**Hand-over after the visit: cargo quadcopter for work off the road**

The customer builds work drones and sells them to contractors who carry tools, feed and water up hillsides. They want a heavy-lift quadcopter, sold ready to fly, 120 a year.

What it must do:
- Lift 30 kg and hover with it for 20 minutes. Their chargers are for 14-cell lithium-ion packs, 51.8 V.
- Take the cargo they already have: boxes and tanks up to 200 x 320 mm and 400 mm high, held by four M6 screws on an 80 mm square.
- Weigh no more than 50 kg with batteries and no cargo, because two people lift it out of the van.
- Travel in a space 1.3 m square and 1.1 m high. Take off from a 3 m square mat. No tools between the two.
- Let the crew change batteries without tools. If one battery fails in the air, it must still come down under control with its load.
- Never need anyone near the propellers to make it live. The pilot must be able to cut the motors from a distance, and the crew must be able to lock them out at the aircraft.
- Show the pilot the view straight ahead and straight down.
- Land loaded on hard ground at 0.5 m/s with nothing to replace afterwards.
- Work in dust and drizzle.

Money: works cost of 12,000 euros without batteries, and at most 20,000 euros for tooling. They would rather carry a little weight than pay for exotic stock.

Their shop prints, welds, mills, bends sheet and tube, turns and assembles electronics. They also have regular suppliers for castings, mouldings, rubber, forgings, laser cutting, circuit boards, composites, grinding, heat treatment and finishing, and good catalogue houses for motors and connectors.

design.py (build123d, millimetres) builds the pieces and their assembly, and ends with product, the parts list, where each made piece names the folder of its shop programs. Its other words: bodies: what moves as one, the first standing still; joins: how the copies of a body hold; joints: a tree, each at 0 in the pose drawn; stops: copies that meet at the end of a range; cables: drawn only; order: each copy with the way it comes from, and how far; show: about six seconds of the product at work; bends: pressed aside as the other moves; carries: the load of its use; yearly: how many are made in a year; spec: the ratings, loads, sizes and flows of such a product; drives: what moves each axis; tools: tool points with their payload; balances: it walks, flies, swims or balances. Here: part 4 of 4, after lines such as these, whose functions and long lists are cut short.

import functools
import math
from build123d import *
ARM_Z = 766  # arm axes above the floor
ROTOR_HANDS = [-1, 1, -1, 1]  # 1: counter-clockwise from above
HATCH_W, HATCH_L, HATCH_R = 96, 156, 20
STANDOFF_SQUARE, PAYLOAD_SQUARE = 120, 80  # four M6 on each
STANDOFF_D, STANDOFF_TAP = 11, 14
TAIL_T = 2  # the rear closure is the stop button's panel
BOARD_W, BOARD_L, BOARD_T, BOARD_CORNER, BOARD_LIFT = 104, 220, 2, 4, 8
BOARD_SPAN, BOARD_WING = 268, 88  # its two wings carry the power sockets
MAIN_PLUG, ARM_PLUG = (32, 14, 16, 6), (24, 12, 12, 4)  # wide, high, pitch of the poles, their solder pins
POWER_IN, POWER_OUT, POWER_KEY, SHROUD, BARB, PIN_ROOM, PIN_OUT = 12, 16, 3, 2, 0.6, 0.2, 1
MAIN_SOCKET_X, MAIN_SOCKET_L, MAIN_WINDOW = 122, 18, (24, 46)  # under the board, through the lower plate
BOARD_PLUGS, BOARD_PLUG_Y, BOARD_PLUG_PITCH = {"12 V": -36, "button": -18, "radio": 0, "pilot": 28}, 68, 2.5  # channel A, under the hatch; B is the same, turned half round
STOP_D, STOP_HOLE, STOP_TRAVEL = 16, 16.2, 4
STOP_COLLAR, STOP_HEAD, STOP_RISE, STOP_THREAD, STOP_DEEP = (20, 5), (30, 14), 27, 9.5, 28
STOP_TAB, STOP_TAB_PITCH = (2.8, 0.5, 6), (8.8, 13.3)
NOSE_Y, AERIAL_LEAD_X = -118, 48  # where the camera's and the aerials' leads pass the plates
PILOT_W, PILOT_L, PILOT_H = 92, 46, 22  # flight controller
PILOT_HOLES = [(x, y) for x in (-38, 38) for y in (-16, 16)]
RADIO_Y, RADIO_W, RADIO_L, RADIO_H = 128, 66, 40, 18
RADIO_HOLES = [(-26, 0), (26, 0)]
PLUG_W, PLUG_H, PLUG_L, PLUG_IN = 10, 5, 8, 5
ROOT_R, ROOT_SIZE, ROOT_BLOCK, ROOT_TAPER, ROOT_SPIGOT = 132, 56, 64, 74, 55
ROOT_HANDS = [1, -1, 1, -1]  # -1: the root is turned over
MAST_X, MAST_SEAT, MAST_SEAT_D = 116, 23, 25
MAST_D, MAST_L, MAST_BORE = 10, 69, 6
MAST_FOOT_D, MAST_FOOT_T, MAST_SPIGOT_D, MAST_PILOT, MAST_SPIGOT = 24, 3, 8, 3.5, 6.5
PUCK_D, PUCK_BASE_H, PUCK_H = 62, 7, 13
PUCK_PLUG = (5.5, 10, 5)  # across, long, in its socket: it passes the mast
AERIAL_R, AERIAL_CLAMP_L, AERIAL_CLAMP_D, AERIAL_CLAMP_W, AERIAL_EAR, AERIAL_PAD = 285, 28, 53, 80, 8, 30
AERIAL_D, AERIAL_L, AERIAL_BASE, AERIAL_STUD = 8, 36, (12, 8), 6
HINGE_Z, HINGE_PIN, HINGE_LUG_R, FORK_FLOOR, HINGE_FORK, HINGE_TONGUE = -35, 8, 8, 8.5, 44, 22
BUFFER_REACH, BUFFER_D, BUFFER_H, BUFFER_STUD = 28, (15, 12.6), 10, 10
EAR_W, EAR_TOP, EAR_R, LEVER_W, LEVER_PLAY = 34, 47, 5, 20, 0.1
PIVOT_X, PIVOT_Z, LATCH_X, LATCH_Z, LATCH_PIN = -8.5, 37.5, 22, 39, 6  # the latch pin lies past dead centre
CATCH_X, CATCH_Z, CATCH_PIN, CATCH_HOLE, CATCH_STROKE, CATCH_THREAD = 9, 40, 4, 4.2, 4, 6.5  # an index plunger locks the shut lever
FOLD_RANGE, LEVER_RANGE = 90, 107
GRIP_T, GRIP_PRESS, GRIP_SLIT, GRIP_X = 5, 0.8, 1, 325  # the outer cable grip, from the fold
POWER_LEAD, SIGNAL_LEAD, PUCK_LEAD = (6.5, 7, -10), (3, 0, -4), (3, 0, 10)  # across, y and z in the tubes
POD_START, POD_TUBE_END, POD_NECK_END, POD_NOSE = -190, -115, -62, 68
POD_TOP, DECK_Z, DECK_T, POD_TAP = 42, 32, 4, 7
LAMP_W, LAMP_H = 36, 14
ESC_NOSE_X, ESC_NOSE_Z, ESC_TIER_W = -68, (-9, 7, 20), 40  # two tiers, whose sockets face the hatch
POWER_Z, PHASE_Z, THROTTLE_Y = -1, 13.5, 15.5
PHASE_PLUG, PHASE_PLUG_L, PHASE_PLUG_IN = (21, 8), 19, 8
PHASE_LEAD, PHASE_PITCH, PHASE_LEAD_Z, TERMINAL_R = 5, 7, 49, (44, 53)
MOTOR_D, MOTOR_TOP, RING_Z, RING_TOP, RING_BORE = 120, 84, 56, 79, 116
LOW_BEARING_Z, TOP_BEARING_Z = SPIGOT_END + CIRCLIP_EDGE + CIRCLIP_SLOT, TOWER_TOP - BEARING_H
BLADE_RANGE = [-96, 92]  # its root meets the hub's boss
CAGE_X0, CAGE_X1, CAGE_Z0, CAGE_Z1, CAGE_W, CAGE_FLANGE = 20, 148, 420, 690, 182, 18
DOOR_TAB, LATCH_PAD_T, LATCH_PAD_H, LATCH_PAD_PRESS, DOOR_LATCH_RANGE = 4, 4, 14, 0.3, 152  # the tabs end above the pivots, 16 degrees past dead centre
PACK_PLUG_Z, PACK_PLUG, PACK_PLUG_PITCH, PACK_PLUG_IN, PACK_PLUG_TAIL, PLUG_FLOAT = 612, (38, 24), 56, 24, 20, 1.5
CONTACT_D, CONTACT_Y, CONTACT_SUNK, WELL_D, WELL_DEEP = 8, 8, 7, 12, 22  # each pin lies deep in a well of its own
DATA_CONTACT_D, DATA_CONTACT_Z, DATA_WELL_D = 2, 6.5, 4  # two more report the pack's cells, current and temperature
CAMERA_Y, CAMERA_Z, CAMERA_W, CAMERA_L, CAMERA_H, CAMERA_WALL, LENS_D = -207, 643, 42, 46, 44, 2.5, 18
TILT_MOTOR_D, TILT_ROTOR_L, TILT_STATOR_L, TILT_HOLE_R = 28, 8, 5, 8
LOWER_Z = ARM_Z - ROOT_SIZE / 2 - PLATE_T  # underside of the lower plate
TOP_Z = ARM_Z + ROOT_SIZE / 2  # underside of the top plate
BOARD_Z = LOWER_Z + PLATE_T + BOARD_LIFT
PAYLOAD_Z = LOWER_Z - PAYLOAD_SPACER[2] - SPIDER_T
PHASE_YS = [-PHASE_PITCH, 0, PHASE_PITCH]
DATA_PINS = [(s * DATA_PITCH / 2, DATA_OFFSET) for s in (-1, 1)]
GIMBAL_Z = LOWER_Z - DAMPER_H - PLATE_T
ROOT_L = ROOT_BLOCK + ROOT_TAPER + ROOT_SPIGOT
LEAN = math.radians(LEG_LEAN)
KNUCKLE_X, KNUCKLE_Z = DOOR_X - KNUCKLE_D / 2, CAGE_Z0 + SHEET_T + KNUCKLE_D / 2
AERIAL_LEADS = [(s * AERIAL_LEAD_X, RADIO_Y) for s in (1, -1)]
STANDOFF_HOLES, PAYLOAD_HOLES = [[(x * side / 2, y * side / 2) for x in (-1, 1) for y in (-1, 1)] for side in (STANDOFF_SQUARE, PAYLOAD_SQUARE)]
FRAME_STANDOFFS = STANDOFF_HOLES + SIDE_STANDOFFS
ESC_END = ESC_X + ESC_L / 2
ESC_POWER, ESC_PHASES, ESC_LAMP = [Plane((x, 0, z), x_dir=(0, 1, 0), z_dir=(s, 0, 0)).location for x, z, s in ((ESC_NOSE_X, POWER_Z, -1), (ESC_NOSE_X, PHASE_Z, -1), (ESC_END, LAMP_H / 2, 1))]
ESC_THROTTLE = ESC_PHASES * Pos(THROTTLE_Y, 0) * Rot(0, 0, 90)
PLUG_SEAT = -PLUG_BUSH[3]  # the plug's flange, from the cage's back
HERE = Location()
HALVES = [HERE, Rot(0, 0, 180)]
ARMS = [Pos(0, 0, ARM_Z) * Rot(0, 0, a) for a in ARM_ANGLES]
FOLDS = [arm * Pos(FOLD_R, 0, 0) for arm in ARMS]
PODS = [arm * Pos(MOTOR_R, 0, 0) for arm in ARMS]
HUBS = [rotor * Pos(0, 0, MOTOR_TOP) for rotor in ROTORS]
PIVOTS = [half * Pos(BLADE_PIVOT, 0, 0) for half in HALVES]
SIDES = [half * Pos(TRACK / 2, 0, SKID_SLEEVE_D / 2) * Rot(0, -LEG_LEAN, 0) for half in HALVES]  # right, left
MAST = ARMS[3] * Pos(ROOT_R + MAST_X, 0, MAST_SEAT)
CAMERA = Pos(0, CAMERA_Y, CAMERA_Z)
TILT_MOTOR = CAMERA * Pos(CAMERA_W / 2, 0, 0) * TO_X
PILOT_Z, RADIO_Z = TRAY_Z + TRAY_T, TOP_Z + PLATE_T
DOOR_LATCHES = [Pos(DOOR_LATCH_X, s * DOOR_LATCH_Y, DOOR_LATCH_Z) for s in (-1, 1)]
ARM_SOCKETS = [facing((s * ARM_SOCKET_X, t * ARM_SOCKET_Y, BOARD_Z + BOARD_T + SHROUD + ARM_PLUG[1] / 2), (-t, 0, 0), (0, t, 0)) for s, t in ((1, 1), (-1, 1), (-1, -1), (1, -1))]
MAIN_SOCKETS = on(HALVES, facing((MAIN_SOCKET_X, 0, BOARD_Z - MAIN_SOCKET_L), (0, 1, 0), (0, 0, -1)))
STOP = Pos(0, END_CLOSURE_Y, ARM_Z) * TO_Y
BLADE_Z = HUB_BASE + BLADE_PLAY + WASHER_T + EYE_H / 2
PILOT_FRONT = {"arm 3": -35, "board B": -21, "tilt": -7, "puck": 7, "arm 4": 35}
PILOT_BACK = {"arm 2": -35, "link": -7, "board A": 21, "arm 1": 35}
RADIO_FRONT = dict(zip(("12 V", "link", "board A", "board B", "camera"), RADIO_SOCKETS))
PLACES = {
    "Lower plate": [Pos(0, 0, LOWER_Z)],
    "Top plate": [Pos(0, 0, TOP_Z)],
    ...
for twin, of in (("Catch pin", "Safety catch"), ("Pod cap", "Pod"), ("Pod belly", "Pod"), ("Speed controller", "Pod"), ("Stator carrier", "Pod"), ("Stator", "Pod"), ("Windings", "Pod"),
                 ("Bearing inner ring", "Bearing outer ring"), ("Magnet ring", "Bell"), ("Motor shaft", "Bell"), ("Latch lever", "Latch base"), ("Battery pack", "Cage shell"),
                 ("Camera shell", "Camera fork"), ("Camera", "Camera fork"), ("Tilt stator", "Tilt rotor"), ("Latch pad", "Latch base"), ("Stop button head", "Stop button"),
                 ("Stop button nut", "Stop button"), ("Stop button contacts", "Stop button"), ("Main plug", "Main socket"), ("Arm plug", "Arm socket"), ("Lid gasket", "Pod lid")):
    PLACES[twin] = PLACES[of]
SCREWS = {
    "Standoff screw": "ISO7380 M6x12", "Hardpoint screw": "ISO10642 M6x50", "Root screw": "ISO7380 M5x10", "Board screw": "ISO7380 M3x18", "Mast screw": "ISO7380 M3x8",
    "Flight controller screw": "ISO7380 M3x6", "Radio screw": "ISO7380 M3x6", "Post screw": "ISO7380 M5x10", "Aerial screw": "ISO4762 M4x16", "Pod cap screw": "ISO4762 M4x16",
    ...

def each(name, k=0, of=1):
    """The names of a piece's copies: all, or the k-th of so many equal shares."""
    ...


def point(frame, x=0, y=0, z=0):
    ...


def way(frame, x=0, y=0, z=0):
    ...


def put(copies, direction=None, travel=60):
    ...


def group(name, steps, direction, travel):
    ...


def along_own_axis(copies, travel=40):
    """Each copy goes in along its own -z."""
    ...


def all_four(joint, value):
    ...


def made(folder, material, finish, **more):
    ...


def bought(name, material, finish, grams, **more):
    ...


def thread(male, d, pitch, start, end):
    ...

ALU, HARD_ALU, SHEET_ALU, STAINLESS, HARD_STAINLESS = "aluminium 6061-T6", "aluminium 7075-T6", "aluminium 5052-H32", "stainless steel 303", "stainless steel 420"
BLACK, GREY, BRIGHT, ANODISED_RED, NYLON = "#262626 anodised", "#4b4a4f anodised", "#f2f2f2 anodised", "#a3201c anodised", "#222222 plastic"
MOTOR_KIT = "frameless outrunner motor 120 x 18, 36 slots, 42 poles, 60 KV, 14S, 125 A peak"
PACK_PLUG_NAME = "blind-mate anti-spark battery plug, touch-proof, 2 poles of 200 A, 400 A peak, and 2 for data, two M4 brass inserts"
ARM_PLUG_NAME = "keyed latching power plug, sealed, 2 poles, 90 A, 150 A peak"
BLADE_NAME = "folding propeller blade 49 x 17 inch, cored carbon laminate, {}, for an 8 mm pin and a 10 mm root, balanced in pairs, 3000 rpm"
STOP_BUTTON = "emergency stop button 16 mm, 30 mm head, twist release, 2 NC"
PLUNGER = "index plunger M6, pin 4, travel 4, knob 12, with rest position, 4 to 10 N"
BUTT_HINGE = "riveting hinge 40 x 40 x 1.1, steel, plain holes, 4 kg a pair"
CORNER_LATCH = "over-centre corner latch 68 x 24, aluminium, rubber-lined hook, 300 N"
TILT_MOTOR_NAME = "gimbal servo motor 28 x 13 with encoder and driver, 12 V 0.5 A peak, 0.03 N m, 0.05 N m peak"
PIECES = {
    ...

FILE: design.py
    "Mast": made("mast", ALU, BLACK),
    "Puck base": made("puck_base", ALU, ANODISED_RED),
    "Aerial clamp": made("aerial_clamp", ALU, BRIGHT),
    "Aerial strap": made("aerial_strap", ALU, BRIGHT),
    "Inner tube": made("inner_tube", HARD_ALU, GREY),
    "Outer tube": made("outer_tube", HARD_ALU, GREY),
    "Cable grip": made("cable_grip", "rubber EPDM", "black rubber"),
    "Root grip": made("root_grip", "rubber EPDM", "black rubber"),
    "Fold inner": made("fold_inner", HARD_ALU, BLACK),
    "Fold outer": made("fold_outer", HARD_ALU, BLACK),
    "Fold lever": made("fold_lever", HARD_ALU, BLACK),
    "Hinge pin": made("hinge_pin", HARD_STAINLESS, "stainless steel"),
    "Lever pin": made("lever_pin", HARD_STAINLESS, "stainless steel"),
    "Latch pin": made("latch_pin", HARD_STAINLESS, "stainless steel"),
    "Pod": made("pod", ALU, BLACK),
    "Pod cap": made("pod_cap", ALU, BLACK),
    "Pod belly": made("pod_belly", "PC-ABS", NYLON),
    "Pod lid": made("pod_lid", "PA12", NYLON),
    "Stator carrier": made("stator_carrier", ALU, BLACK),
    "Bell": made("bell", ALU, BLACK),
    "Motor shaft": made("motor_shaft", HARD_STAINLESS, "stainless steel"),
    "Bearing spacer": made("bearing_spacer", ALU, "aluminium"),
    "Retainer": made("retainer", STAINLESS, "stainless steel"),
    "Hub": made("hub", HARD_ALU, BLACK),
    "Hub plate": made("hub_plate", HARD_ALU, BLACK),
    "Blade pin": made("blade_pin", HARD_STAINLESS, "stainless steel"),
    "Blade washer": made("blade_washer", "acetal (POM)", NYLON),
    "Blade CW": bought(BLADE_NAME.format("clockwise"), "carbon fibre laminate", "#2b2b2b plastic", 155),
    "Blade CCW": bought(BLADE_NAME.format("counter-clockwise"), "carbon fibre laminate", "#2b2b2b plastic", 155),
    "Leg socket": made("leg_socket", ALU, BLACK),
    "Leg": made("leg", HARD_ALU, GREY),
    "Skid": made("skid", HARD_ALU, GREY),
    "Cross brace": made("cross_brace", ALU, GREY),
    "Side brace": made("side_brace", ALU, GREY),
    "Skid sleeve": made("skid_sleeve", "foam", "#d8d3c0 plastic"),
    "Skid tee": made("skid_tee", "PA6-GF30", NYLON),
    "Side tee": made("side_tee", "PA6-GF30", NYLON),
    "Cross tee": made("cross_tee", "PA12", NYLON),  # sintered: no slide draws its slanting socket
    "Cage clamp": made("cage_clamp", ALU, BLACK),
    "Cage shell": made("cage_shell", SHEET_ALU, "#3c3b3f anodised"),
    "Cage lid": made("cage_lid", SHEET_ALU, GREY),
    "Cage floor": made("cage_floor", SHEET_ALU, GREY),
    "Cage door": made("cage_door", SHEET_ALU, GREY),
    "Pack pad": made("pack_pad", "foam", NYLON),
    "Pack rail": made("pack_rail", "acetal (POM)", NYLON),
    "Gimbal plate": made("gimbal_plate", HARD_ALU, BLACK),
    "Camera fork": made("camera_fork", "PA12", NYLON),
    "Camera shell": made("camera_shell", "PA12", "#33332f plastic"),
    "Tail closure": made("tail_closure", SHEET_ALU, BLACK),
    "Lid gasket": made("lid_gasket", "foam", "black rubber"),
    "Lead seal": made("lead_seal", "rubber EPDM", "black rubber"),
    **{name: {"bought": size, "finish": "blackened steel"} for name, size in SCREWS.items()},
    "Board nut": {"bought": "ISO10511 M3"},
    "Pinch nut": {"bought": "ISO10511 M4", "finish": "blackened steel"},
    "Rail screw": {"bought": "TAPPING 2.9x6.5", "finish": "blackened steel"},
    "Root dowel": {"bought": "ISO2338 5x10"},
    "Latch set screw": {"bought": "ISO4026 M3x5", "finish": "blackened steel"},
    "Hinge clip": {"bought": "DIN6799 6"},
    "Latch clip": {"bought": "DIN6799 5"},
    "Cage rivet": {"bought": "RIVET 3x3", "finish": "blackened steel"},
    "Hinge rivet": {"bought": "RIVET 3x2.6", "finish": "blackened steel"},
    "Fork insert": {"bought": "INSERT M3x6"},
    "Camera pin": {"bought": "ISO2338 4x20"},
    "Bearing outer ring": {"bought": "BEARING 6002"},
    "Bearing inner ring": {"bought": "BEARING 6002"},
    "Bearing circlip": bought("bore circlip DIN 472 32 x 1.2, groove 33.7 x 1.3", "spring steel", "blackened spring steel", 2.3, flexible=True),
    "Bearing O-ring": {"bought": "ORING 31.5x1.5"},
    "Wave washer": bought("wave spring washer for a bearing 32 across, 31.6 x 26.4 x 0.4, 50 N", "spring steel", "bright steel", 0.7, flexible=True),
    "Blade spring": bought("disc spring DIN 2093 C, 20 x 10.2 x 0.5, stainless, 235 N", "stainless spring steel 301", "stainless steel", 0.91, flexible=True),
    "Stop button": bought(STOP_BUTTON, "PA6", "black plastic", 5, threads=[thread(True, STOP_D, 1, (0, 0, -STOP_THREAD), (0, 0, -0.5))]),
    "Stop button head": bought(STOP_BUTTON, "PA6", "red plastic", 6),
    "Stop button nut": bought(STOP_BUTTON, "PA6", "grey plastic", 1.5, threads=[thread(False, STOP_D, 1, (0, 0, -TAIL_T - 3.9), (0, 0, -TAIL_T))]),
    "Stop button contacts": bought(STOP_BUTTON, "PA6", "grey plastic", 5),
    "Nose grommet": bought("rubber grommet for a 16 mm hole, 16 x 12, 2 mm panel", "rubber", "black rubber", 1.5, flexible=True),
    "Small grommet": bought("rubber grommet for a 12 mm hole, 12 x 8, 2 mm panel", "rubber", "black rubber", 1, flexible=True),
    "Canopy strip": bought("self-adhesive EPDM sponge strip 5 x 4, 1.3 m", "foam", "black rubber", 4),
    "Hardpoint spacer": bought("aluminium round spacer M6 x 30, plain, outside 12", "aluminium", "aluminium", 6.6),
    "Plug bush": bought("rubber mounting grommet with a steel sleeve for M4, for an 8 mm hole, 1.5 mm panel", "rubber", "black rubber", 0.6, flexible=True),
    "Board spacer": bought("round spacer M3 x 8, bore 3.2, outside 6, nylon", "PA6", "white plastic", 0.2),
    "Damper": bought("hollow silicone damping ball 15 x 15, for 7 mm holes in 2 mm plates, 0.5 N/mm", "silicone", "black rubber", 1.4, flexible=True),  # controller and camera ring at under 20 Hz
    "Flight controller": bought("flight controller, three inertial units, barometer, two 5 V inputs, two CAN ports, 3 W", "aluminium", "#d9701e paint", 95, threads=[thread(False, 3, 0.5, (x, y, 0), (x, y, 6)) for x, y in PILOT_HOLES]),
    "Radio": bought("radio and video link, air unit, two pairs of switched outputs, 12 V 6 W", "aluminium", "dark grey paint", 75, threads=[thread(False, 3, 0.5, (x, y, 0), (x, y, 6)) for x, y in RADIO_HOLES]),
    "Signal plug": bought("keyed latching signal plug, 8 poles, 1 mm pitch", "PA6", "white plastic", 0.4),
    "Throttle plug": bought("keyed signal plug, 6 poles, 1.25 pitch, sealed", "PA6", "white plastic", 0.4),
    "Lamp plug": bought("keyed signal plug, 2 poles, sealed", "PA6", "white plastic", 0.4),
    "Power plug": bought(ARM_PLUG_NAME, "PA6", "#d8a020 plastic", 14),
    "Arm plug": bought(ARM_PLUG_NAME, "PA6", "#d8a020 plastic", 14),
    "Arm socket": bought("keyed power socket for a board, right-angled, touch-proof, 2 poles, 90 A, 150 A peak", "PA6", "#d8a020 plastic", 13),
    "Main plug": bought("keyed latching power plug, touch-proof, 2 poles of 200 A, 400 A peak, and 2 for data", "PA6", "#d8a020 plastic", 28),
    "Main socket": bought("keyed power socket for a board, straight, 2 poles of 200 A, 400 A peak, and 2 for data", "PA6", "#d8a020 plastic", 20),
    "Phase plug": bought("keyed flat motor plug, sealed, 3 poles, 80 A, 150 A peak", "PA6", "#d8a020 plastic", 7),
    "Receiver plug": bought("keyed round signal plug 5.5 mm, 6 poles", "PA6", "black plastic", 0.4),
    "Satellite receiver": bought("satellite receiver with compass, 5 V 0.5 W, 62 x 13", "ABS", "#303030 plastic", 38),
    "Aerial": bought("stub aerial 2.4 GHz, 2 dBi, 8 x 36, stud M5, side lead", "ABS on a brass base", "black plastic", 8, threads=[thread(True, 5, 0.8, (0, 0, 0), (0, 0, -AERIAL_STUD))]),
    "Fold bush": bought("flanged composite bush 8 x 10 x 9.5, flange 15", "mild steel strip with sintered bronze and PTFE lining", "tin-plated steel", 2.75),
    "Fold buffer": bought("rubber foot with stud 15 x 10, M4 x 10, 9 kg", "rubber", "black rubber", 3.9, threads=[thread(True, 4, 0.7, (0, 0, 0), (0, 0, -BUFFER_STUD))]),
    "Safety catch": bought(PLUNGER, "mild steel", "blackened steel", 2, threads=[thread(True, 6, 1, (0, 0, -CATCH_THREAD), (0, 0, 0))]),
    "Catch pin": bought(PLUNGER, "hardened steel pin with a PA6 knob", "black plastic", 2.5),
    "Speed controller": bought("potted speed controller, sensorless, 14S, 80 A, 150 A peak, 12 V lamp output", "aluminium", "#30343a paint", 260),
    "Position lamp": bought("LED position lamp 12 V 1 W, 36 x 14", "PC", "#55585a plastic", 5),
    "Stator": bought(MOTOR_KIT, "laminated silicon steel", "steel", 430),
    "Windings": bought(MOTOR_KIT, "copper", "copper", 340),
    "Magnet ring": bought(MOTOR_KIT, "steel ring with neodymium magnets", "#1c1c1c paint", 230),
    "Skid plug": bought("ribbed tube end plug, flat head, for tube 30 x 1.5", "LDPE", "#77767a plastic", 4),
    "Hinge fixed leaf": bought(BUTT_HINGE, "zinc steel", "zinc steel", 9.7),
    "Hinge moving leaf": bought(BUTT_HINGE, "zinc steel", "zinc steel", 7.6),
    "Latch base": bought(CORNER_LATCH, "aluminium", BRIGHT, 3),
    "Latch lever": bought(CORNER_LATCH, "aluminium", BRIGHT, 20),
    "Latch pad": bought(CORNER_LATCH, "rubber", "black rubber", 1.5),
    "Battery pack": bought("hard-case lithium-ion battery pack 14S 51.8 V 42 Ah, 8 C, semi-solid cells, with handle, protection, fuse, thermistor, current shunt and CAN port", "ABS case", "#8d8d90 plastic", 9500),
    "Pack contact": bought(PACK_PLUG_NAME, "brass", "gold", 14),
    "Pack data contact": bought(PACK_PLUG_NAME, "brass", "gold", 1),
    "Pack plug": bought(PACK_PLUG_NAME, "PA6", "#d8a020 plastic", 45, threads=[thread(False, 4, 0.7, (PLUG_SEAT, s * PACK_PLUG_PITCH / 2, 0), (PLUG_SEAT - 6, s * PACK_PLUG_PITCH / 2, 0)) for s in (-1, 1)]),
    "Camera": bought("video camera module 12 V 2 W", "aluminium", "#151515 plastic", 60),
    "Tilt rotor": bought(TILT_MOTOR_NAME, "aluminium", BLACK, 20, threads=[thread(False, 2.5, 0.45, (0, s * TILT_HOLE_R, 0), (0, s * TILT_HOLE_R, 4.5)) for s in (-1, 1)]),
    "Tilt stator": bought(TILT_MOTOR_NAME, "aluminium", BLACK, 20, threads=[thread(False, 2.5, 0.45, (0, s * TILT_HOLE_R, TILT_ROTOR_L + TILT_STATOR_L), (0, s * TILT_HOLE_R, TILT_ROTOR_L + 1)) for s in (-1, 1)]),
}

ABOVE, BELOW = [0, 0, 1], [0, 0, -1]
BODIES, JOINS, JOINTS, STOPS, BENDS, DRIVES, CABLES = {"frame": ["Lower plate-1"]}, [], [], [], [], [], []
ROOTS = [*each("Arm root"), "Mast root-1"]
arm_steps, propeller_steps = [], []

for k, (arm, fold, pod, hub) in enumerate(zip(ARMS, FOLDS, PODS, HUBS)):
    n = k + 1
    my = lambda *names: [c for name in names for c in each(name, k, 4)]
    one = lambda name: f"{name}-{n}"
    out, inward, left, right = way(arm, x=1), way(arm, x=-1), way(arm, y=1), way(arm, y=-1)
    blades = each("Blade CCW" if ROTOR_HANDS[k] > 0 else "Blade CW", k // 2, 2)
    pivot_pin, latch_pin, (pivot_clip, latch_clip) = one("Lever pin"), one("Latch pin"), my("Latch clip")
    cross_screws, dowels = my("Cross screw"), my("Root dowel")
    outer_rings, inner_rings, washers = my("Bearing outer ring"), my("Bearing inner ring"), my("Blade washer")

    BODIES[f"arm {n}"] = [latch_pin, latch_clip, *cross_screws[4:], *my("Fold outer", "Fold bush", "Fold buffer", "Latch set screw", "Safety catch", "Outer tube", "Cable grip", "Pod", "Pod cap", "Pod cap screw",
                                                                       "Locating screw", "Pod belly", "Belly screw", "Pod lid", "Lid screw", "Speed controller", "Controller screw", "Power plug", "Throttle plug",
                                                                       "Phase plug", "Lamp plug", "Position lamp", "Lid gasket", "Lead seal", "Stator carrier", "Motor screw", "Stator", "Windings",
                                                                       "Bearing outer ring", "Bearing circlip", "Bearing O-ring", "Wave washer")]
    BODIES[f"lever {n}"] = my("Fold lever")
    BODIES[f"catch {n}"] = my("Catch pin")
    BODIES[f"rotor {n}"] = my("Bell", "Magnet ring", "Motor shaft", "Bearing inner ring", "Bearing spacer", "Retainer", "Retainer screw", "Hub", "Hub plate", "Hub screw", "Blade pin", "Blade spring", "Blade washer", "Blade screw")

    JOINS += [[one(a), one(b), how] for a, b, how in (("Inner tube", "Fold inner", "glue"), ("Outer tube", "Fold outer", "glue"), ("Pod cap", "Outer tube", "clamp"), ("Pod", "Outer tube", "clamp"),
                                                      ("Stator", "Stator carrier", "glue"), ("Magnet ring", "Bell", "glue"), ("Motor shaft", "Bell", "press"), ("Position lamp", "Pod", "glue"),
                                                      ("Lid gasket", "Pod lid", "glue"))]
    JOINS += [[one("Inner tube"), ROOTS[k], "glue"], *[[c, ROOTS[k], "press"] for c in (one("Root grip"), *dowels)], [one("Cable grip"), one("Outer tube"), "press"]]
    JOINS += [[one("Power plug"), one("Speed controller"), "snap"], [one("Arm plug"), one("Arm socket"), "snap"], [one("Arm socket"), "Power board-1", "solder"]]
    JOINS += [[c, one("Speed controller"), "press"] for c in my("Throttle plug", "Phase plug", "Lamp plug")]  # plugged
    JOINS += [[c, one(host), "press"] for name, host in (("Fold bush", "Fold outer"), ("Blade pin", "Hub"), ("Bearing inner ring", "Motor shaft")) for c in my(name)]
    JOINS += [[outer_rings[0], one("Stator carrier"), "press"]]  # tight to 84 C, and shut in between shoulder and circlip

    JOINTS += [
        {"name": f"lever {n}", "type": "hinge", "on": "frame", "moves": f"lever {n}", "at": point(fold, PIVOT_X, 0, PIVOT_Z), "axis": right, "range": [0, LEVER_RANGE], "after": {f"catch {n}": CATCH_STROKE},
         "holds_by": [one("Catch pin"), one("Fold lever")]},
        {"name": f"fold {n}", "type": "hinge", "on": "frame", "moves": f"arm {n}", "at": point(fold, z=HINGE_Z), "axis": left, "range": [0, FOLD_RANGE], "after": {f"catch {n}": CATCH_STROKE, f"lever {n}": 70},
         "holds_by": [one("Fold lever"), latch_pin]},
        {"name": f"catch {n}", "type": "slide", "on": f"arm {n}", "moves": f"catch {n}", "at": point(fold, CATCH_X, LEVER_W / 2, CATCH_Z), "axis": left, "range": [0, CATCH_STROKE]},
        {"name": f"rotor {n}", "type": "hinge", "on": f"arm {n}", "moves": f"rotor {n}", "at": point(pod, z=TOP_BEARING_Z), "axis": [0, 0, ROTOR_HANDS[k]]},
    ]
    for i, (blade, pivot) in enumerate(zip(blades, PIVOTS)):
        name = f"blade {n}{'ab'[i]}"
        BODIES[name] = [blade]
        JOINTS += [{"name": name, "type": "hinge", "on": f"rotor {n}", "moves": name, "at": point(hub * pivot, z=BLADE_Z), "axis": ABOVE, "range": BLADE_RANGE, "holds_by": [washers[2 * i + 1], blade]}]
    STOPS += [{"joint": f"fold {n}", "at": end, "between": [one(piece), one("Fold inner")]} for end, piece in ((0, "Fold outer"), (FOLD_RANGE, "Fold buffer"))]
    STOPS += [{"joint": f"lever {n}", "at": 0, "between": [one("Fold lever"), one("Fold outer")]}]
    BENDS += [[one("Fold buffer"), one("Fold inner")]]
    DRIVES += [{"joint": f"rotor {n}", "by": [one("Stator"), one("Magnet ring")], "rated": 12, "peak": 20, "speed": 16200, "brake": False}]  # 0.16 N m an ampere, 2700 rpm

    motor = [put(one("Stator carrier")), put([outer_rings[0], inner_rings[0]], BELOW, 20), put(one("Bearing circlip"), BELOW, 10), put(one("Bearing spacer"), ABOVE, 50), put(one("Wave washer"), ABOVE, 25),
             put(one("Bearing O-ring"), ABOVE, 15), put([outer_rings[1], inner_rings[1]], ABOVE, 20),
             put(my("Stator", "Windings"), ABOVE, 40), *group(f"bell {n}", [put(one("Bell")), put(one("Magnet ring"), BELOW, 30), put(one("Motor shaft"), ABOVE, 70)], ABOVE, 70),
             put(one("Retainer"), BELOW, 10), put(one("Retainer screw"), BELOW, 25)]
    controller = [put(one("Speed controller")), *along_own_axis(my("Lamp plug"), 12)]
    housing = [put(one("Pod")), *group(f"motor {n}", motor, ABOVE, 40), put(my("Motor screw"), BELOW, 45), *group(f"controller {n}", controller, BELOW, 30), put(my("Controller screw"), BELOW, 35),
               {"put": my("Phase plug"), "path": [[(PHASE_PLUG_L + 2) * v for v in inward], [0, 0, POD_TOP]]},  # on the motor's leads, down through the hatch
               put(one("Lead seal"), ABOVE, 20), put(one("Position lamp"), BELOW, 25)]
    outer = [put(one("Fold outer")), *along_own_axis(my("Fold bush", "Fold buffer"), 25), put(one("Outer tube"), out, 80), *along_own_axis(cross_screws[4:], 10), put(latch_pin, left, 50), put(latch_clip, out, 25),
             put(one("Latch set screw"), ABOVE, 10)]
    steps = [put(ROOTS[k]), *[put(c, ABOVE if PLACES["Root dowel"][4 * k + i].position.Z > ARM_Z else BELOW, 12) for i, c in enumerate(dowels)], put(one("Inner tube"), out, 70), put(one("Fold inner"), out, 70),
             *along_own_axis(cross_screws[:4], 10), *group(f"outer {n}", outer, out, 30), put(one("Hinge pin"), left, 60), put(one("Hinge clip"), out, 25),
             put(one("Fold lever"), ABOVE, 30), put(pivot_pin, left, 50), put(pivot_clip, out, 14), put(my("Safety catch", "Catch pin"), left, 25),
             put(one("Root grip"), inward, 15), put(one("Cable grip"), out, 25),  # round the leads, once they are pulled through
             *group(f"pod {n}", housing, ABOVE, 60), put(one("Pod cap"), BELOW, 40), put(my("Pod cap screw", "Locating screw"), BELOW, 35),
             *[{"put": my(plug), "path": [[(POWER_IN + 1) * v for v in inward], [0, 0, -30]]} for plug in ("Throttle plug", "Power plug")],
             put(one("Pod belly"), BELOW, 20), put(my("Belly screw"), BELOW, 25),
             *group(f"lid {n}", [put(one("Pod lid")), put(one("Lid gasket"), BELOW, 10)], ABOVE, 20), put(my("Lid screw"), ABOVE, 25)]
    arm_steps += [*group(f"arm {n}", steps, ABOVE, 120), put(each("Root screw", k, 8), BELOW, 20)]
    propeller = [put(one("Hub")), put(my("Blade pin"), BELOW, 25), put(my("Blade spring"), ABOVE, 20), put(washers[0::2], ABOVE, 20), put(blades, ABOVE, 35), put(washers[1::2], ABOVE, 10),
                 put(one("Hub plate"), ABOVE, 10), put(my("Blade screw"), ABOVE, 25)]
    propeller_steps += [*group(f"propeller {n}", propeller, ABOVE, 40), put(my("Hub screw"), ABOVE, 40)]

aerial_steps = []
for k in range(2):
    JOINS += [[f"{half}-{k + 1}", f"Inner tube-{k + 1}", "clamp"] for half in ("Aerial clamp", "Aerial strap")]
    aerial_steps += [put(f"Aerial clamp-{k + 1}", ABOVE, 35), put(f"Aerial strap-{k + 1}", BELOW, 35), put(each("Aerial screw", k, 2), ABOVE, 25), put(f"Aerial-{k + 1}", BELOW, 15)]

side_steps, cage_steps, pack_steps = [], [], []
for k, side in enumerate(SIDES):
    n = k + 1
    my = lambda *names: [c for name in names for c in each(name, k, 2)]
    one = lambda name: f"{name}-{n}"
    out, inward, up, down, back, front = way(side, x=1), way(side, x=-1), way(side, z=1), way(side, z=-1), way(side, y=1), way(side, y=-1)
    legs, pads, rails, rivets, hinge_rivets, pinches = my("Leg"), my("Pack pad"), my("Pack rail"), my("Cage rivet"), my("Hinge rivet"), my("Pinch screw")
    for i, leg in enumerate(legs):
        JOINS += [[leg, my("Leg socket")[i], "glue"], [leg, my("Skid tee")[i], "glue"], [my("Skid tee")[i], one("Skid"), "clamp"], [my("Side tee")[i], leg, "clamp"], [my("Cross tee")[i], leg, "clamp"],
                  [one("Side brace"), my("Side tee")[i], "glue"], [f"Cross brace-{(i + k) % 2 + 1}", my("Cross tee")[i], "glue"], [my("Skid sleeve")[i], one("Skid"), "press"], [my("Skid plug")[i], one("Skid"), "press"],
                  *[[clamp, leg, "clamp"] for clamp in my("Cage clamp")[2 * i:2 * i + 2]]]
    JOINS += [[pad, one("Cage door"), "glue"] for pad in pads]
    JOINS += [[one("Battery pack"), rail, "rests"] for rail in rails[:4]]  # the door's pads press it on its back rails
    JOINS += [[one("Main plug"), one("Main socket"), "snap"], [one("Main socket"), "Power board-1", "solder"]]

    BODIES[f"door {n}"] = [*my("Cage door", "Hinge moving leaf"), *hinge_rivets[4:], *pads]
    for i, (lever, lining, latch) in enumerate(zip(my("Latch lever"), my("Latch pad"), DOOR_LATCHES)):
        name = f"door latch {n}{'ab'[i]}"
        BODIES[name] = [lever, lining]
        BENDS += [[lining, one("Cage door")]]
        JOINTS += [{"name": name, "type": "hinge", "on": "frame", "moves": name, "at": point(side * latch), "axis": front, "range": [0, DOOR_LATCH_RANGE], "holds_by": [lining, one("Cage door")]}]
    JOINTS += [{"name": f"door {n}", "type": "hinge", "on": "frame", "moves": f"door {n}", "at": point(side, KNUCKLE_X, 0, KNUCKLE_Z), "axis": back, "range": [0, 180],
                "after": {f"door latch {n}{s}": DOOR_LATCH_RANGE for s in "ab"}, "holds_by": [my("Latch pad")[0], one("Cage door")]}]

    braced = [put(one("Side brace")), put(my("Side tee")[0], front, 45), put(my("Side tee")[1], back, 45)]
    side_steps += [[put(one("Skid")), put(my("Skid tee")[0], front, 300), put(my("Skid tee")[1], back, 300), put(my("Skid sleeve")[0], back, 210), put(my("Skid sleeve")[1], front, 210), *along_own_axis(my("Skid plug"), 20),
                    put(legs, up, 50), *group(f"side brace {n}", braced, up, 600), put(my("Cross tee"), up, 560), put(my("Cage clamp")[0::2], up, 320), put(my("Cage clamp")[1::2], up, 120), put(my("Leg socket"), up, 70),
                    *along_own_axis([*pinches, *my("Pinch nut", "Cage clamp screw")], 25)]]
    box = [put(one("Cage shell")), put(one("Cage floor"), down, 30), put(one("Cage lid"), up, 30), *along_own_axis(rivets[:8], 10), put(my("Plug bush"), inward, 10),
           put(my("Pack plug", "Pack contact", "Pack data contact"), inward, 55), put(my("Pack plug screw"), out, 140), put(rails, out, 140), *along_own_axis(my("Rail screw"), 10)]
    door = [put(one("Cage door")), put(pads, inward, 10), *[put(leaves, inward, 30) for leaves in zip(my("Hinge fixed leaf"), my("Hinge moving leaf"))], put(hinge_rivets[4:], out, 10)]
    cage_steps += [*group(f"cage {n}", box, out, 60), put(my("Cage screw"), out, 140), *group(f"door {n}", door, out, 40), put(hinge_rivets[:4], down, 10),
                   *[put(latch, up, 25) for latch in zip(my("Latch base"), my("Latch lever"), my("Latch pad"))], put(rivets[8:], up, 10), put(one("Main plug"), BELOW, 20)]
    opened = [*BODIES[f"door {n}"], *my("Latch lever", "Latch pad")]
    pack_steps += [put(one("Battery pack"), out, 135) | {"aside": {c: [round(300 * v, 1) for v in down] for c in opened}}]  # last of all, through the open door

BODIES["stop"] = ["Stop button head-1"]
JOINTS += [{"name": "stop", "type": "slide", "on": "frame", "moves": "stop", "at": point(STOP), "axis": way(STOP, z=-1), "range": [0, STOP_TRAVEL]}]
BODIES["camera"] = ["Camera shell-1", "Camera-1", "Tilt rotor-1", *each("Tilt screw", 0, 2)]
JOINTS += [{"name": "camera tilt", "type": "hinge", "on": "frame", "moves": "camera", "at": point(CAMERA), "axis": [1, 0, 0], "range": [-15, 90]}]
DRIVES += [{"joint": "camera tilt", "by": ["Tilt stator-1", "Tilt rotor-1"], "rated": 0.03, "peak": 0.05, "speed": 60, "brake": False}]
JOINS += [["Camera-1", "Camera shell-1", "glue"], ["Camera pin-1", "Camera fork-1", "glue"], ["Satellite receiver-1", "Puck base-1", "glue"], ["Puck base-1", "Mast-1", "glue"]]
JOINS += [[closure, "Lower plate-1", "glue"] for closure in (*each("Side closure"), "End closure-1", "Tail closure-1")]
JOINS += [["Canopy strip-1", "Canopy-1", "glue"]]
JOINS += [[c, "Camera fork-1", "press"] for c in each("Fork insert")]  # melted in
JOINS += [[plug, "Flight controller-1" if i < len(PILOT_FRONT) + len(PILOT_BACK) else "Radio-1", "press"] for i, plug in enumerate(each("Signal plug"))]  # plugged
JOINS += [["Receiver plug-1", "Satellite receiver-1", "press"]]  # plugged

gear = [*side_steps[0], put(each("Cross brace"), [-1, 0, 0], 50), *group("left side", side_steps[1], [-1, 0, 0], 50)]
camera = [put("Camera shell-1"), put(["Tilt rotor-1", "Tilt stator-1"], [1, 0, 0], 20), {"put": each("Tilt screw", 0, 2), "path": [[-8, 0, 0], [0, 45, 0]]}, put("Camera-1", [0, 1, 0], 60)]
gimbal = [put("Camera fork-1"), put(each("Fork insert"), ABOVE, 10), *group("camera", camera, BELOW, 50), put(each("Tilt screw", 1, 2), [1, 0, 0], 12), put("Camera pin-1", [-1, 0, 0], 25),
          put("Gimbal plate-1", ABOVE, 10), put(each("Fork screw"), ABOVE, 15)]
pilot = [put("Tray-1"), put("Flight controller-1", ABOVE, 20), put(each("Flight controller screw"), BELOW, 12)]
top = [put("Top plate-1"), put(each("Small grommet", 1, 2), BELOW, 10), put([*each("Damper", 0, 2), "Radio-1", "Front post-1", "Rear post-1"], ABOVE, 20), put([*each("Radio screw"), *each("Post screw")], BELOW, 16),
       *group("flight controller", pilot, ABOVE, 20), *along_own_axis(each("Signal plug"), 10)]
power = [put("Power board-1"), put(each("Arm socket"), ABOVE, 10), put(each("Main socket"), BELOW, 10)]
tail = [put("Tail closure-1"), put(["Stop button-1", "Stop button head-1"], [0, 1, 0], 35), put("Stop button nut-1", [0, -1, 0], 15), put("Stop button contacts-1", [0, -1, 0], 10)]
inner_standoffs, side_standoffs = each("Standoff")[:len(STANDOFF_HOLES)], each("Standoff")[len(STANDOFF_HOLES):]
top_screws, lower_screws = each("Standoff screw")[:len(FRAME_STANDOFFS)], each("Standoff screw")[len(FRAME_STANDOFFS):]
ORDER = [
    put("Lower plate-1"), put(["Nose grommet-1", *each("Small grommet", 0, 2)], ABOVE, 10), put(each("Damper", 1, 2), BELOW, 15), put(side_standoffs, ABOVE, 10), put(lower_screws, BELOW, 20),
    put(each("Board spacer"), ABOVE, 10), *group("power board", power, ABOVE, 70), put(each("Board screw"), ABOVE, 25), put(each("Board nut"), BELOW, 12),
    put(inner_standoffs, ABOVE, 10), put(each("Hardpoint spacer"), BELOW, 10), put("Hardpoint-1", BELOW, 15), put(each("Hardpoint screw"), BELOW, 55),
    *arm_steps, *group("landing gear", gear, BELOW, 60), put(each("Socket screw"), ABOVE, 70),
    *[{"put": [plug], "path": [[(POWER_IN + 1) * v for v in way(socket, z=1)], [0, 0, 50]]} for plug, socket in zip(each("Arm plug"), ARM_SOCKETS)],
    put([*each("Side closure"), "End closure-1"], ABOVE, 70), *group("tail", tail, ABOVE, 70), *group("top", top, ABOVE, 30), put([*each("Root screw", 1, 2), *top_screws], ABOVE, 20),
    *group("gimbal", gimbal, BELOW, 20), *aerial_steps, *cage_steps,
    *group("canopy", [put("Canopy-1"), put("Canopy strip-1", BELOW, 70)], ABOVE, 150), put(each("Canopy knob"), ABOVE, 30),
    put("Mast-1", ABOVE, 15), put(each("Mast screw"), ABOVE, 15), put("Puck base-1", ABOVE, 15),
    *group("receiver", [put("Satellite receiver-1"), put("Receiver plug-1", BELOW, 10)], ABOVE, 15), *propeller_steps, *pack_steps,
]

# Rails
#   51.8 V packs: two 14S packs, each with its fuse, through touch-proof blind-mate plugs and 4 AWG leads to the power board; there an ideal diode for each keeps an empty cage's plug dead,
#     and one pack from charging the other
#   51.8 V drives: 185 A in hover, 500 A for seconds, behind the board's main switch. That has two channels side by side, A and B, each with its own five transistors, driver, latch,
#     precharge resistor, 5 V rail and leads; either alone carries the flight. The controllers let their rotors coast and feed nothing back
#   12 V A and 12 V B, 1 A each: two regulators ahead of that switch, fused; A feeds the radio and through it the camera (0.7 A), B the tilt motor (0.5 A)
#   5 V A and 5 V B, 1 A each: two regulators ahead of that switch, fused, each for its channel and for one of the flight controller's two inputs
# Drivers and inputs
#   each rotor motor: the sensorless speed controller in its pod (150 A peak), by three 10 AWG phase leads and their plug; no brake and no encoder
#   each speed controller: two 8 AWG leads from the board and a twisted throttle and telemetry lead from the flight controller, inside the arm and plugged at both ends; it feeds its lamp
#   camera tilt motor: its own driver and encoder, by a lead from 12 V B and a signal lead from the flight controller
#   satellite receiver and compass: a lead down the hollow mast to the flight controller; inertial units and barometer are inside that
#   each pack: its cells, current and temperature by two CAN wires to the board, and its voltage ahead of its diode, both on to the flight controller in that channel's lead, with the drives'
#     voltage and the switch's state. No rotor starts unless both packs report, the drives were dead and both channels have closed; on one pack it keeps under 330 A and lands
#   remote start and stop: the radio, by a lead to each channel, past the flight controller. A pulse latches the channel on and another line drops it; a loose lead does neither
#   stop button at the tail: one closed contact for each channel, by its own pair of wires. On the ground it drops both, and pressed it locks the drives out while packs are changed;
#     releasing it makes nothing live. In the air the flight controller bridges it
AHEAD, BACK, RISE, FALL, OUT, IN = (0, -1, 0), (0, 1, 0), (0, 0, 1), (0, 0, -1), (1, 0, 0), (-1, 0, 0)
RED, DARK = "#b3201b rubber", "black rubber"
PILOT_PLUG_Y, PILOT_PLUG_Z = PILOT_L / 2 + PLUG_L - PLUG_IN, PILOT_Z + PILOT_H / 2
RADIO_PLUG_Y, RADIO_PLUG_Z = RADIO_Y - RADIO_L / 2 - PLUG_L + PLUG_IN, RADIO_Z + RADIO_H / 2
BOARD_TOP, BOARD_PLUG_H, SNAKE_PITCH, SNAKE_RISE = BOARD_Z + BOARD_T, 10, 50, 22
OVER_BOARD_Z, UNDER_GIMBAL_Z = ARM_Z + 12, GIMBAL_Z - 13  # where leads cross the bay, and where they pass over the payload


def run(body, frame, *stations):
    """Stations of a cable on one body: x, y, z and the way it runs there."""
    return [[body, point(frame, *s[:3]), way(frame, *s[3])] for s in stations]


def cable(d, finish, *runs):
    CABLES.append({"d": d, "finish": finish, "through": [station for stations in runs for station in stations]})


def from_pilot(x, side, reach=16):
    """Out of a plug of the flight controller, and down through the hatch."""
    return run("frame", HERE, (x, side * PILOT_PLUG_Y, PILOT_PLUG_Z, (0, side, 0)), (x, side * (PILOT_PLUG_Y + reach), PILOT_PLUG_Z - reach, FALL), (x, side * (PILOT_PLUG_Y + reach), TOP_Z + 2, FALL))


def from_radio(x):
    return run("frame", HERE, (x, RADIO_PLUG_Y, RADIO_PLUG_Z, AHEAD), (x, HATCH_L / 2 - 2, RADIO_PLUG_Z, AHEAD), (x, HATCH_L / 2 - 14, RADIO_PLUG_Z - 12, FALL))


def into_board(channel, plug, pole=0):
    """Down into a plug of channel A (0) or B (1); a lead for B comes across the bay from the rear."""
    x = BOARD_PLUGS[plug] + pole * BOARD_PLUG_PITCH / 2
    across = [(x, y, OVER_BOARD_Z, BACK) for y in (-BOARD_WING / 2, BOARD_PLUG_Y - 20) if channel and plug != "pilot"]
    return run("frame", HALVES[channel], *across, (x, BOARD_PLUG_Y, BOARD_TOP + BOARD_PLUG_H, FALL), (x, BOARD_PLUG_Y, BOARD_TOP, FALL))


def to_gimbal(x, y):
    """Down through the nose grommet and the gimbal plate, and forward under it."""
    return run("frame", HERE, (x, NOSE_Y + y + 18, ARM_Z + 4, AHEAD), (x, NOSE_Y + y, ARM_Z - 14, FALL), (x, NOSE_Y + y, GIMBAL_Z, FALL), (x, NOSE_Y + y - 13, UNDER_GIMBAL_Z, AHEAD))


def pack_bend(half, y, inward=0):
    """From the pack's plug, round to the upright under the main socket; inward: nearer the bend's centre."""
    tail = (SIDES[0] * Pos(CAGE_X0 - PACK_PLUG_TAIL, 0, PACK_PLUG_Z)).position
    r = (tail.X - MAIN_SOCKET_X) / (1 + math.sin(LEAN))
    x, z, turns = MAIN_SOCKET_X + r, tail.Z + r * math.cos(LEAN), (math.pi / 4 + LEAN / 2, 0)
    return run("frame", half, *[(x - (r - inward) * math.cos(a), y, z - (r - inward) * math.sin(a), (-math.sin(a), 0, math.cos(a))) for a in turns])


def through_fold(k, y, z):
    """From grip to grip it snakes with over 40 of slack; the folded arm takes up 30."""
    inner, outer = [[(start + i * SNAKE_PITCH, y, z + i % 2 * SNAKE_RISE, OUT) for i in range(count)] for start, count in ((-2.5 * SNAKE_PITCH, 3), (GRIP_X - 2 - 6 * SNAKE_PITCH, 7))]
    return run("frame", ARMS[k], (ROOT_R - 1, y, z, OUT), (ROOT_R + ROOT_L, y, z, OUT)) + run("frame", FOLDS[k], *inner) + run(f"arm {k + 1}", FOLDS[k], *outer, (GRIP_X + GRIP_T + 1, y, z, OUT))

for k, (arm, pod) in enumerate(zip(ARMS, PODS)):
    body = f"arm {k + 1}"
    for s, colour in ((1, RED), (-1, DARK)):
        (d, y, z), pole = POWER_LEAD, s * ARM_PLUG[2] / 2
        cable(d, colour, run("frame", ARM_SOCKETS[k], (pole, 0, POWER_OUT, RISE), (pole + 7 * ROOT_HANDS[k], 0, POWER_OUT + 17, (ROOT_HANDS[k], 0, 1))), through_fold(k, s * y, z),
              run(body, pod * ESC_POWER, (pole, 0, POWER_OUT, FALL)))
    side, x = (-1, PILOT_FRONT[body]) if body in PILOT_FRONT else (1, PILOT_BACK[body])
    by = ROOT_HANDS[k] * (STANDOFF_D / 2 + 4)  # where it passes the standoff
    cable(SIGNAL_LEAD[0], DARK, from_pilot(x, side), run("frame", arm, (ROOT_R - 52, by, 8, OUT), (ROOT_R - 40, by, 7, OUT)), through_fold(k, *SIGNAL_LEAD[1:]),
          run(body, pod * ESC_THROTTLE, (0, 0, PLUG_L - PLUG_IN + 16, FALL), (0, 0, PLUG_L - PLUG_IN, FALL)))
    back, loop = ESC_NOSE_X + PHASE_PLUG_IN - PHASE_PLUG_L, (PHASE_LEAD_Z - PHASE_Z) / 2
    for y in PHASE_YS:
        cable(PHASE_LEAD, DARK, run(body, pod, (-TERMINAL_R[1], y, PHASE_LEAD_Z, IN), (back, y, PHASE_LEAD_Z, IN), (back - loop, y, PHASE_Z + loop, FALL), (back, y, PHASE_Z, OUT)))
    cable(2, DARK, run(body, pod, (ESC_END + PLUG_L - PLUG_IN, 0, LAMP_H / 2, OUT), (POD_NOSE - 7, 0, LAMP_H / 2, OUT)))

for half, socket, side in zip(HALVES, MAIN_SOCKETS, SIDES):
    for s, colour, (pin, outward) in zip((-1, 1), (DARK, RED), DATA_PINS):
        cable(9, colour, run("frame", side, (CAGE_X0 - PACK_PLUG_TAIL, s * CONTACT_Y, PACK_PLUG_Z, IN)), pack_bend(half, s * CONTACT_Y), run("frame", socket, (s * MAIN_PLUG[2] / 2, 0, POWER_OUT, FALL)))
        cable(1.5, DARK, run("frame", side, (CAGE_X0 - PACK_PLUG_TAIL, 0, PACK_PLUG_Z + s * DATA_CONTACT_Z, IN)), pack_bend(half, pin, s * DATA_CONTACT_Z), run("frame", socket, (pin, outward, POWER_OUT, FALL)))

for channel, (name, side, sockets) in enumerate((("board A", 1, PILOT_BACK), ("board B", -1, PILOT_FRONT))):
    cable(4, DARK, from_pilot(sockets[name], side), into_board(channel, "pilot"))
    cable(3, DARK, from_radio(RADIO_FRONT[name]), into_board(channel, "radio"))
    for pole in (-1, 1):
        cable(1.5, DARK, run("frame", STOP, (-side * STOP_TAB_PITCH[0] / 2, pole * STOP_TAB_PITCH[1] / 2, -STOP_DEEP - STOP_TAB[2], FALL)),
              run("frame", HERE, (side * BOARD_PLUGS["button"] + side * pole * BOARD_PLUG_PITCH / 2, BOARD_PLUG_Y + 20, OVER_BOARD_Z, AHEAD)), into_board(channel, "button", pole))
cable(3, DARK, from_radio(RADIO_FRONT["12 V"]), into_board(0, "12 V"))
cable(3, DARK, run("frame", HERE, (PILOT_BACK["link"], PILOT_PLUG_Y, PILOT_PLUG_Z, BACK), (RADIO_FRONT["link"], RADIO_PLUG_Y, RADIO_PLUG_Z, BACK)))
cable(3, DARK, from_pilot(PILOT_FRONT["puck"], -1), run("frame", ARMS[3], (ROOT_R - 56, -16, 16, OUT), (ROOT_R - 1, *PUCK_LEAD[1:], OUT), (ROOT_R + MAST_X - 11, 0, MAST_SEAT - MAST_PILOT - 11, OUT)),
      run("frame", MAST, (0, 0, -MAST_PILOT, RISE), (0, 0, MAST_L + PUCK_BASE_H + PUCK_PLUG[2] - PUCK_PLUG[1], RISE)))

TILT_LEAD_Z = TILT_ROTOR_L + TILT_STATOR_L / 2
to_tilt_motor = lambda x: run("frame", TILT_MOTOR, (x - 46, 42, TILT_LEAD_Z - 10, OUT), (x - 14, 42, TILT_LEAD_Z, OUT), (x, 28, TILT_LEAD_Z, AHEAD), (x, math.sqrt(TILT_MOTOR_D**2 / 4 - x**2), TILT_LEAD_Z, AHEAD))
cable(3, DARK, from_pilot(PILOT_FRONT["tilt"], -1), run("frame", HERE, (-6, -60, OVER_BOARD_Z, AHEAD)), to_gimbal(2, 0), to_tilt_motor(0))
cable(2, DARK, run("frame", HALVES[1], *[(BOARD_PLUGS["12 V"], BOARD_PLUG_Y, BOARD_TOP + z, RISE) for z in (0, BOARD_PLUG_H)]), run("frame", HERE, (28, -82, ARM_Z + 6, (-1, -1, 0))), to_gimbal(0, -2.8), to_tilt_motor(-3))
cable(3, DARK, from_radio(RADIO_FRONT["camera"]), run("frame", HERE, (RADIO_FRONT["camera"], BOARD_WING / 2, OVER_BOARD_Z, AHEAD), (8, -BOARD_PLUG_Y, OVER_BOARD_Z, AHEAD)), to_gimbal(-2, 0),
      run("frame", CAMERA, (-2, CAMERA_L / 2 + 19, 46, FALL)), run("camera", CAMERA, (0, CAMERA_L / 2 + 8, -15, AHEAD), (0, CAMERA_L / 2 + 2, -15, AHEAD)))

for s, arm, (x, y) in zip((1, -1), ARMS, AERIAL_LEADS):
    cable(2, DARK, run("frame", HERE, (s * RADIO_W / 2, y, RADIO_PLUG_Z + 4, (s, 0, 0)), (x, y, RADIO_Z + 2, FALL), (x, y, LOWER_Z - 2, FALL)),
          run("frame", arm, (ROOT_R + 20, s * 40, -ROOT_SIZE / 2 - 14, (1, -s, 0)), (ROOT_R + ROOT_BLOCK + 30, 0, -AERIAL_PAD - 6, OUT), (AERIAL_R - AERIAL_BASE[0] / 2, 0, -AERIAL_PAD - AERIAL_BASE[1] / 2, OUT)))

product = {
    "name": "Heavy-lift quadcopter, 30 kg payload",
    "yearly": 120,
    "pieces": PIECES,
    "bodies": BODIES,
    "joins": JOINS,
    "joints": JOINTS,
    "stops": STOPS,
    "bends": BENDS,
    "drives": DRIVES,
    "cables": CABLES,
    "order": ORDER,
    "tools": [{"on": "Hardpoint-1", "at": [0, 0, PAYLOAD_Z], "payload_kg": 30}],
    "carries": [{"on": ["Hardpoint-1"], "newtons": 300}],
    "balances": True,
    "show": [
        {"move": all_four("rotor {}", 1080) | {"camera tilt": 90}, "seconds": 1.5, "steady": True},
        {"move": all_four("rotor {}", 2160) | {"camera tilt": 0}, "seconds": 1.5, "steady": True},
        {"move": all_four("blade {}a", 75) | all_four("blade {}b", -75) | all_four("catch {}", CATCH_STROKE) | {"stop": STOP_TRAVEL}, "seconds": 0.6},
        {"move": all_four("lever {}", 70), "seconds": 0.3},
        {"move": all_four("fold {}", FOLD_RANGE), "seconds": 0.8},
        {"move": all_four("fold {}", 0), "seconds": 0.8},
        {"move": all_four("lever {}", 0), "seconds": 0.3},
        {"move": all_four("blade {}a", 0) | all_four("blade {}b", 0) | all_four("catch {}", 0) | {"stop": 0}, "seconds": 0.6},
    ],
    "spec": {
        "grams": 22500 + 2 * 9500,
        "volts": 51.8,
        "watts": 9400,  # hovering with the load
        "run_hours": 0.33,
        "mates": [["Hardpoint-1", f"holes {PAYLOAD_SQUARE}"]],
        "loads": [{"on": f"Bell-{k + 1}", "newtons": 370, "way": ABOVE, "at": point(pod, z=MOTOR_TOP)} for k, pod in enumerate(PODS)],  # peak thrust
    },
}
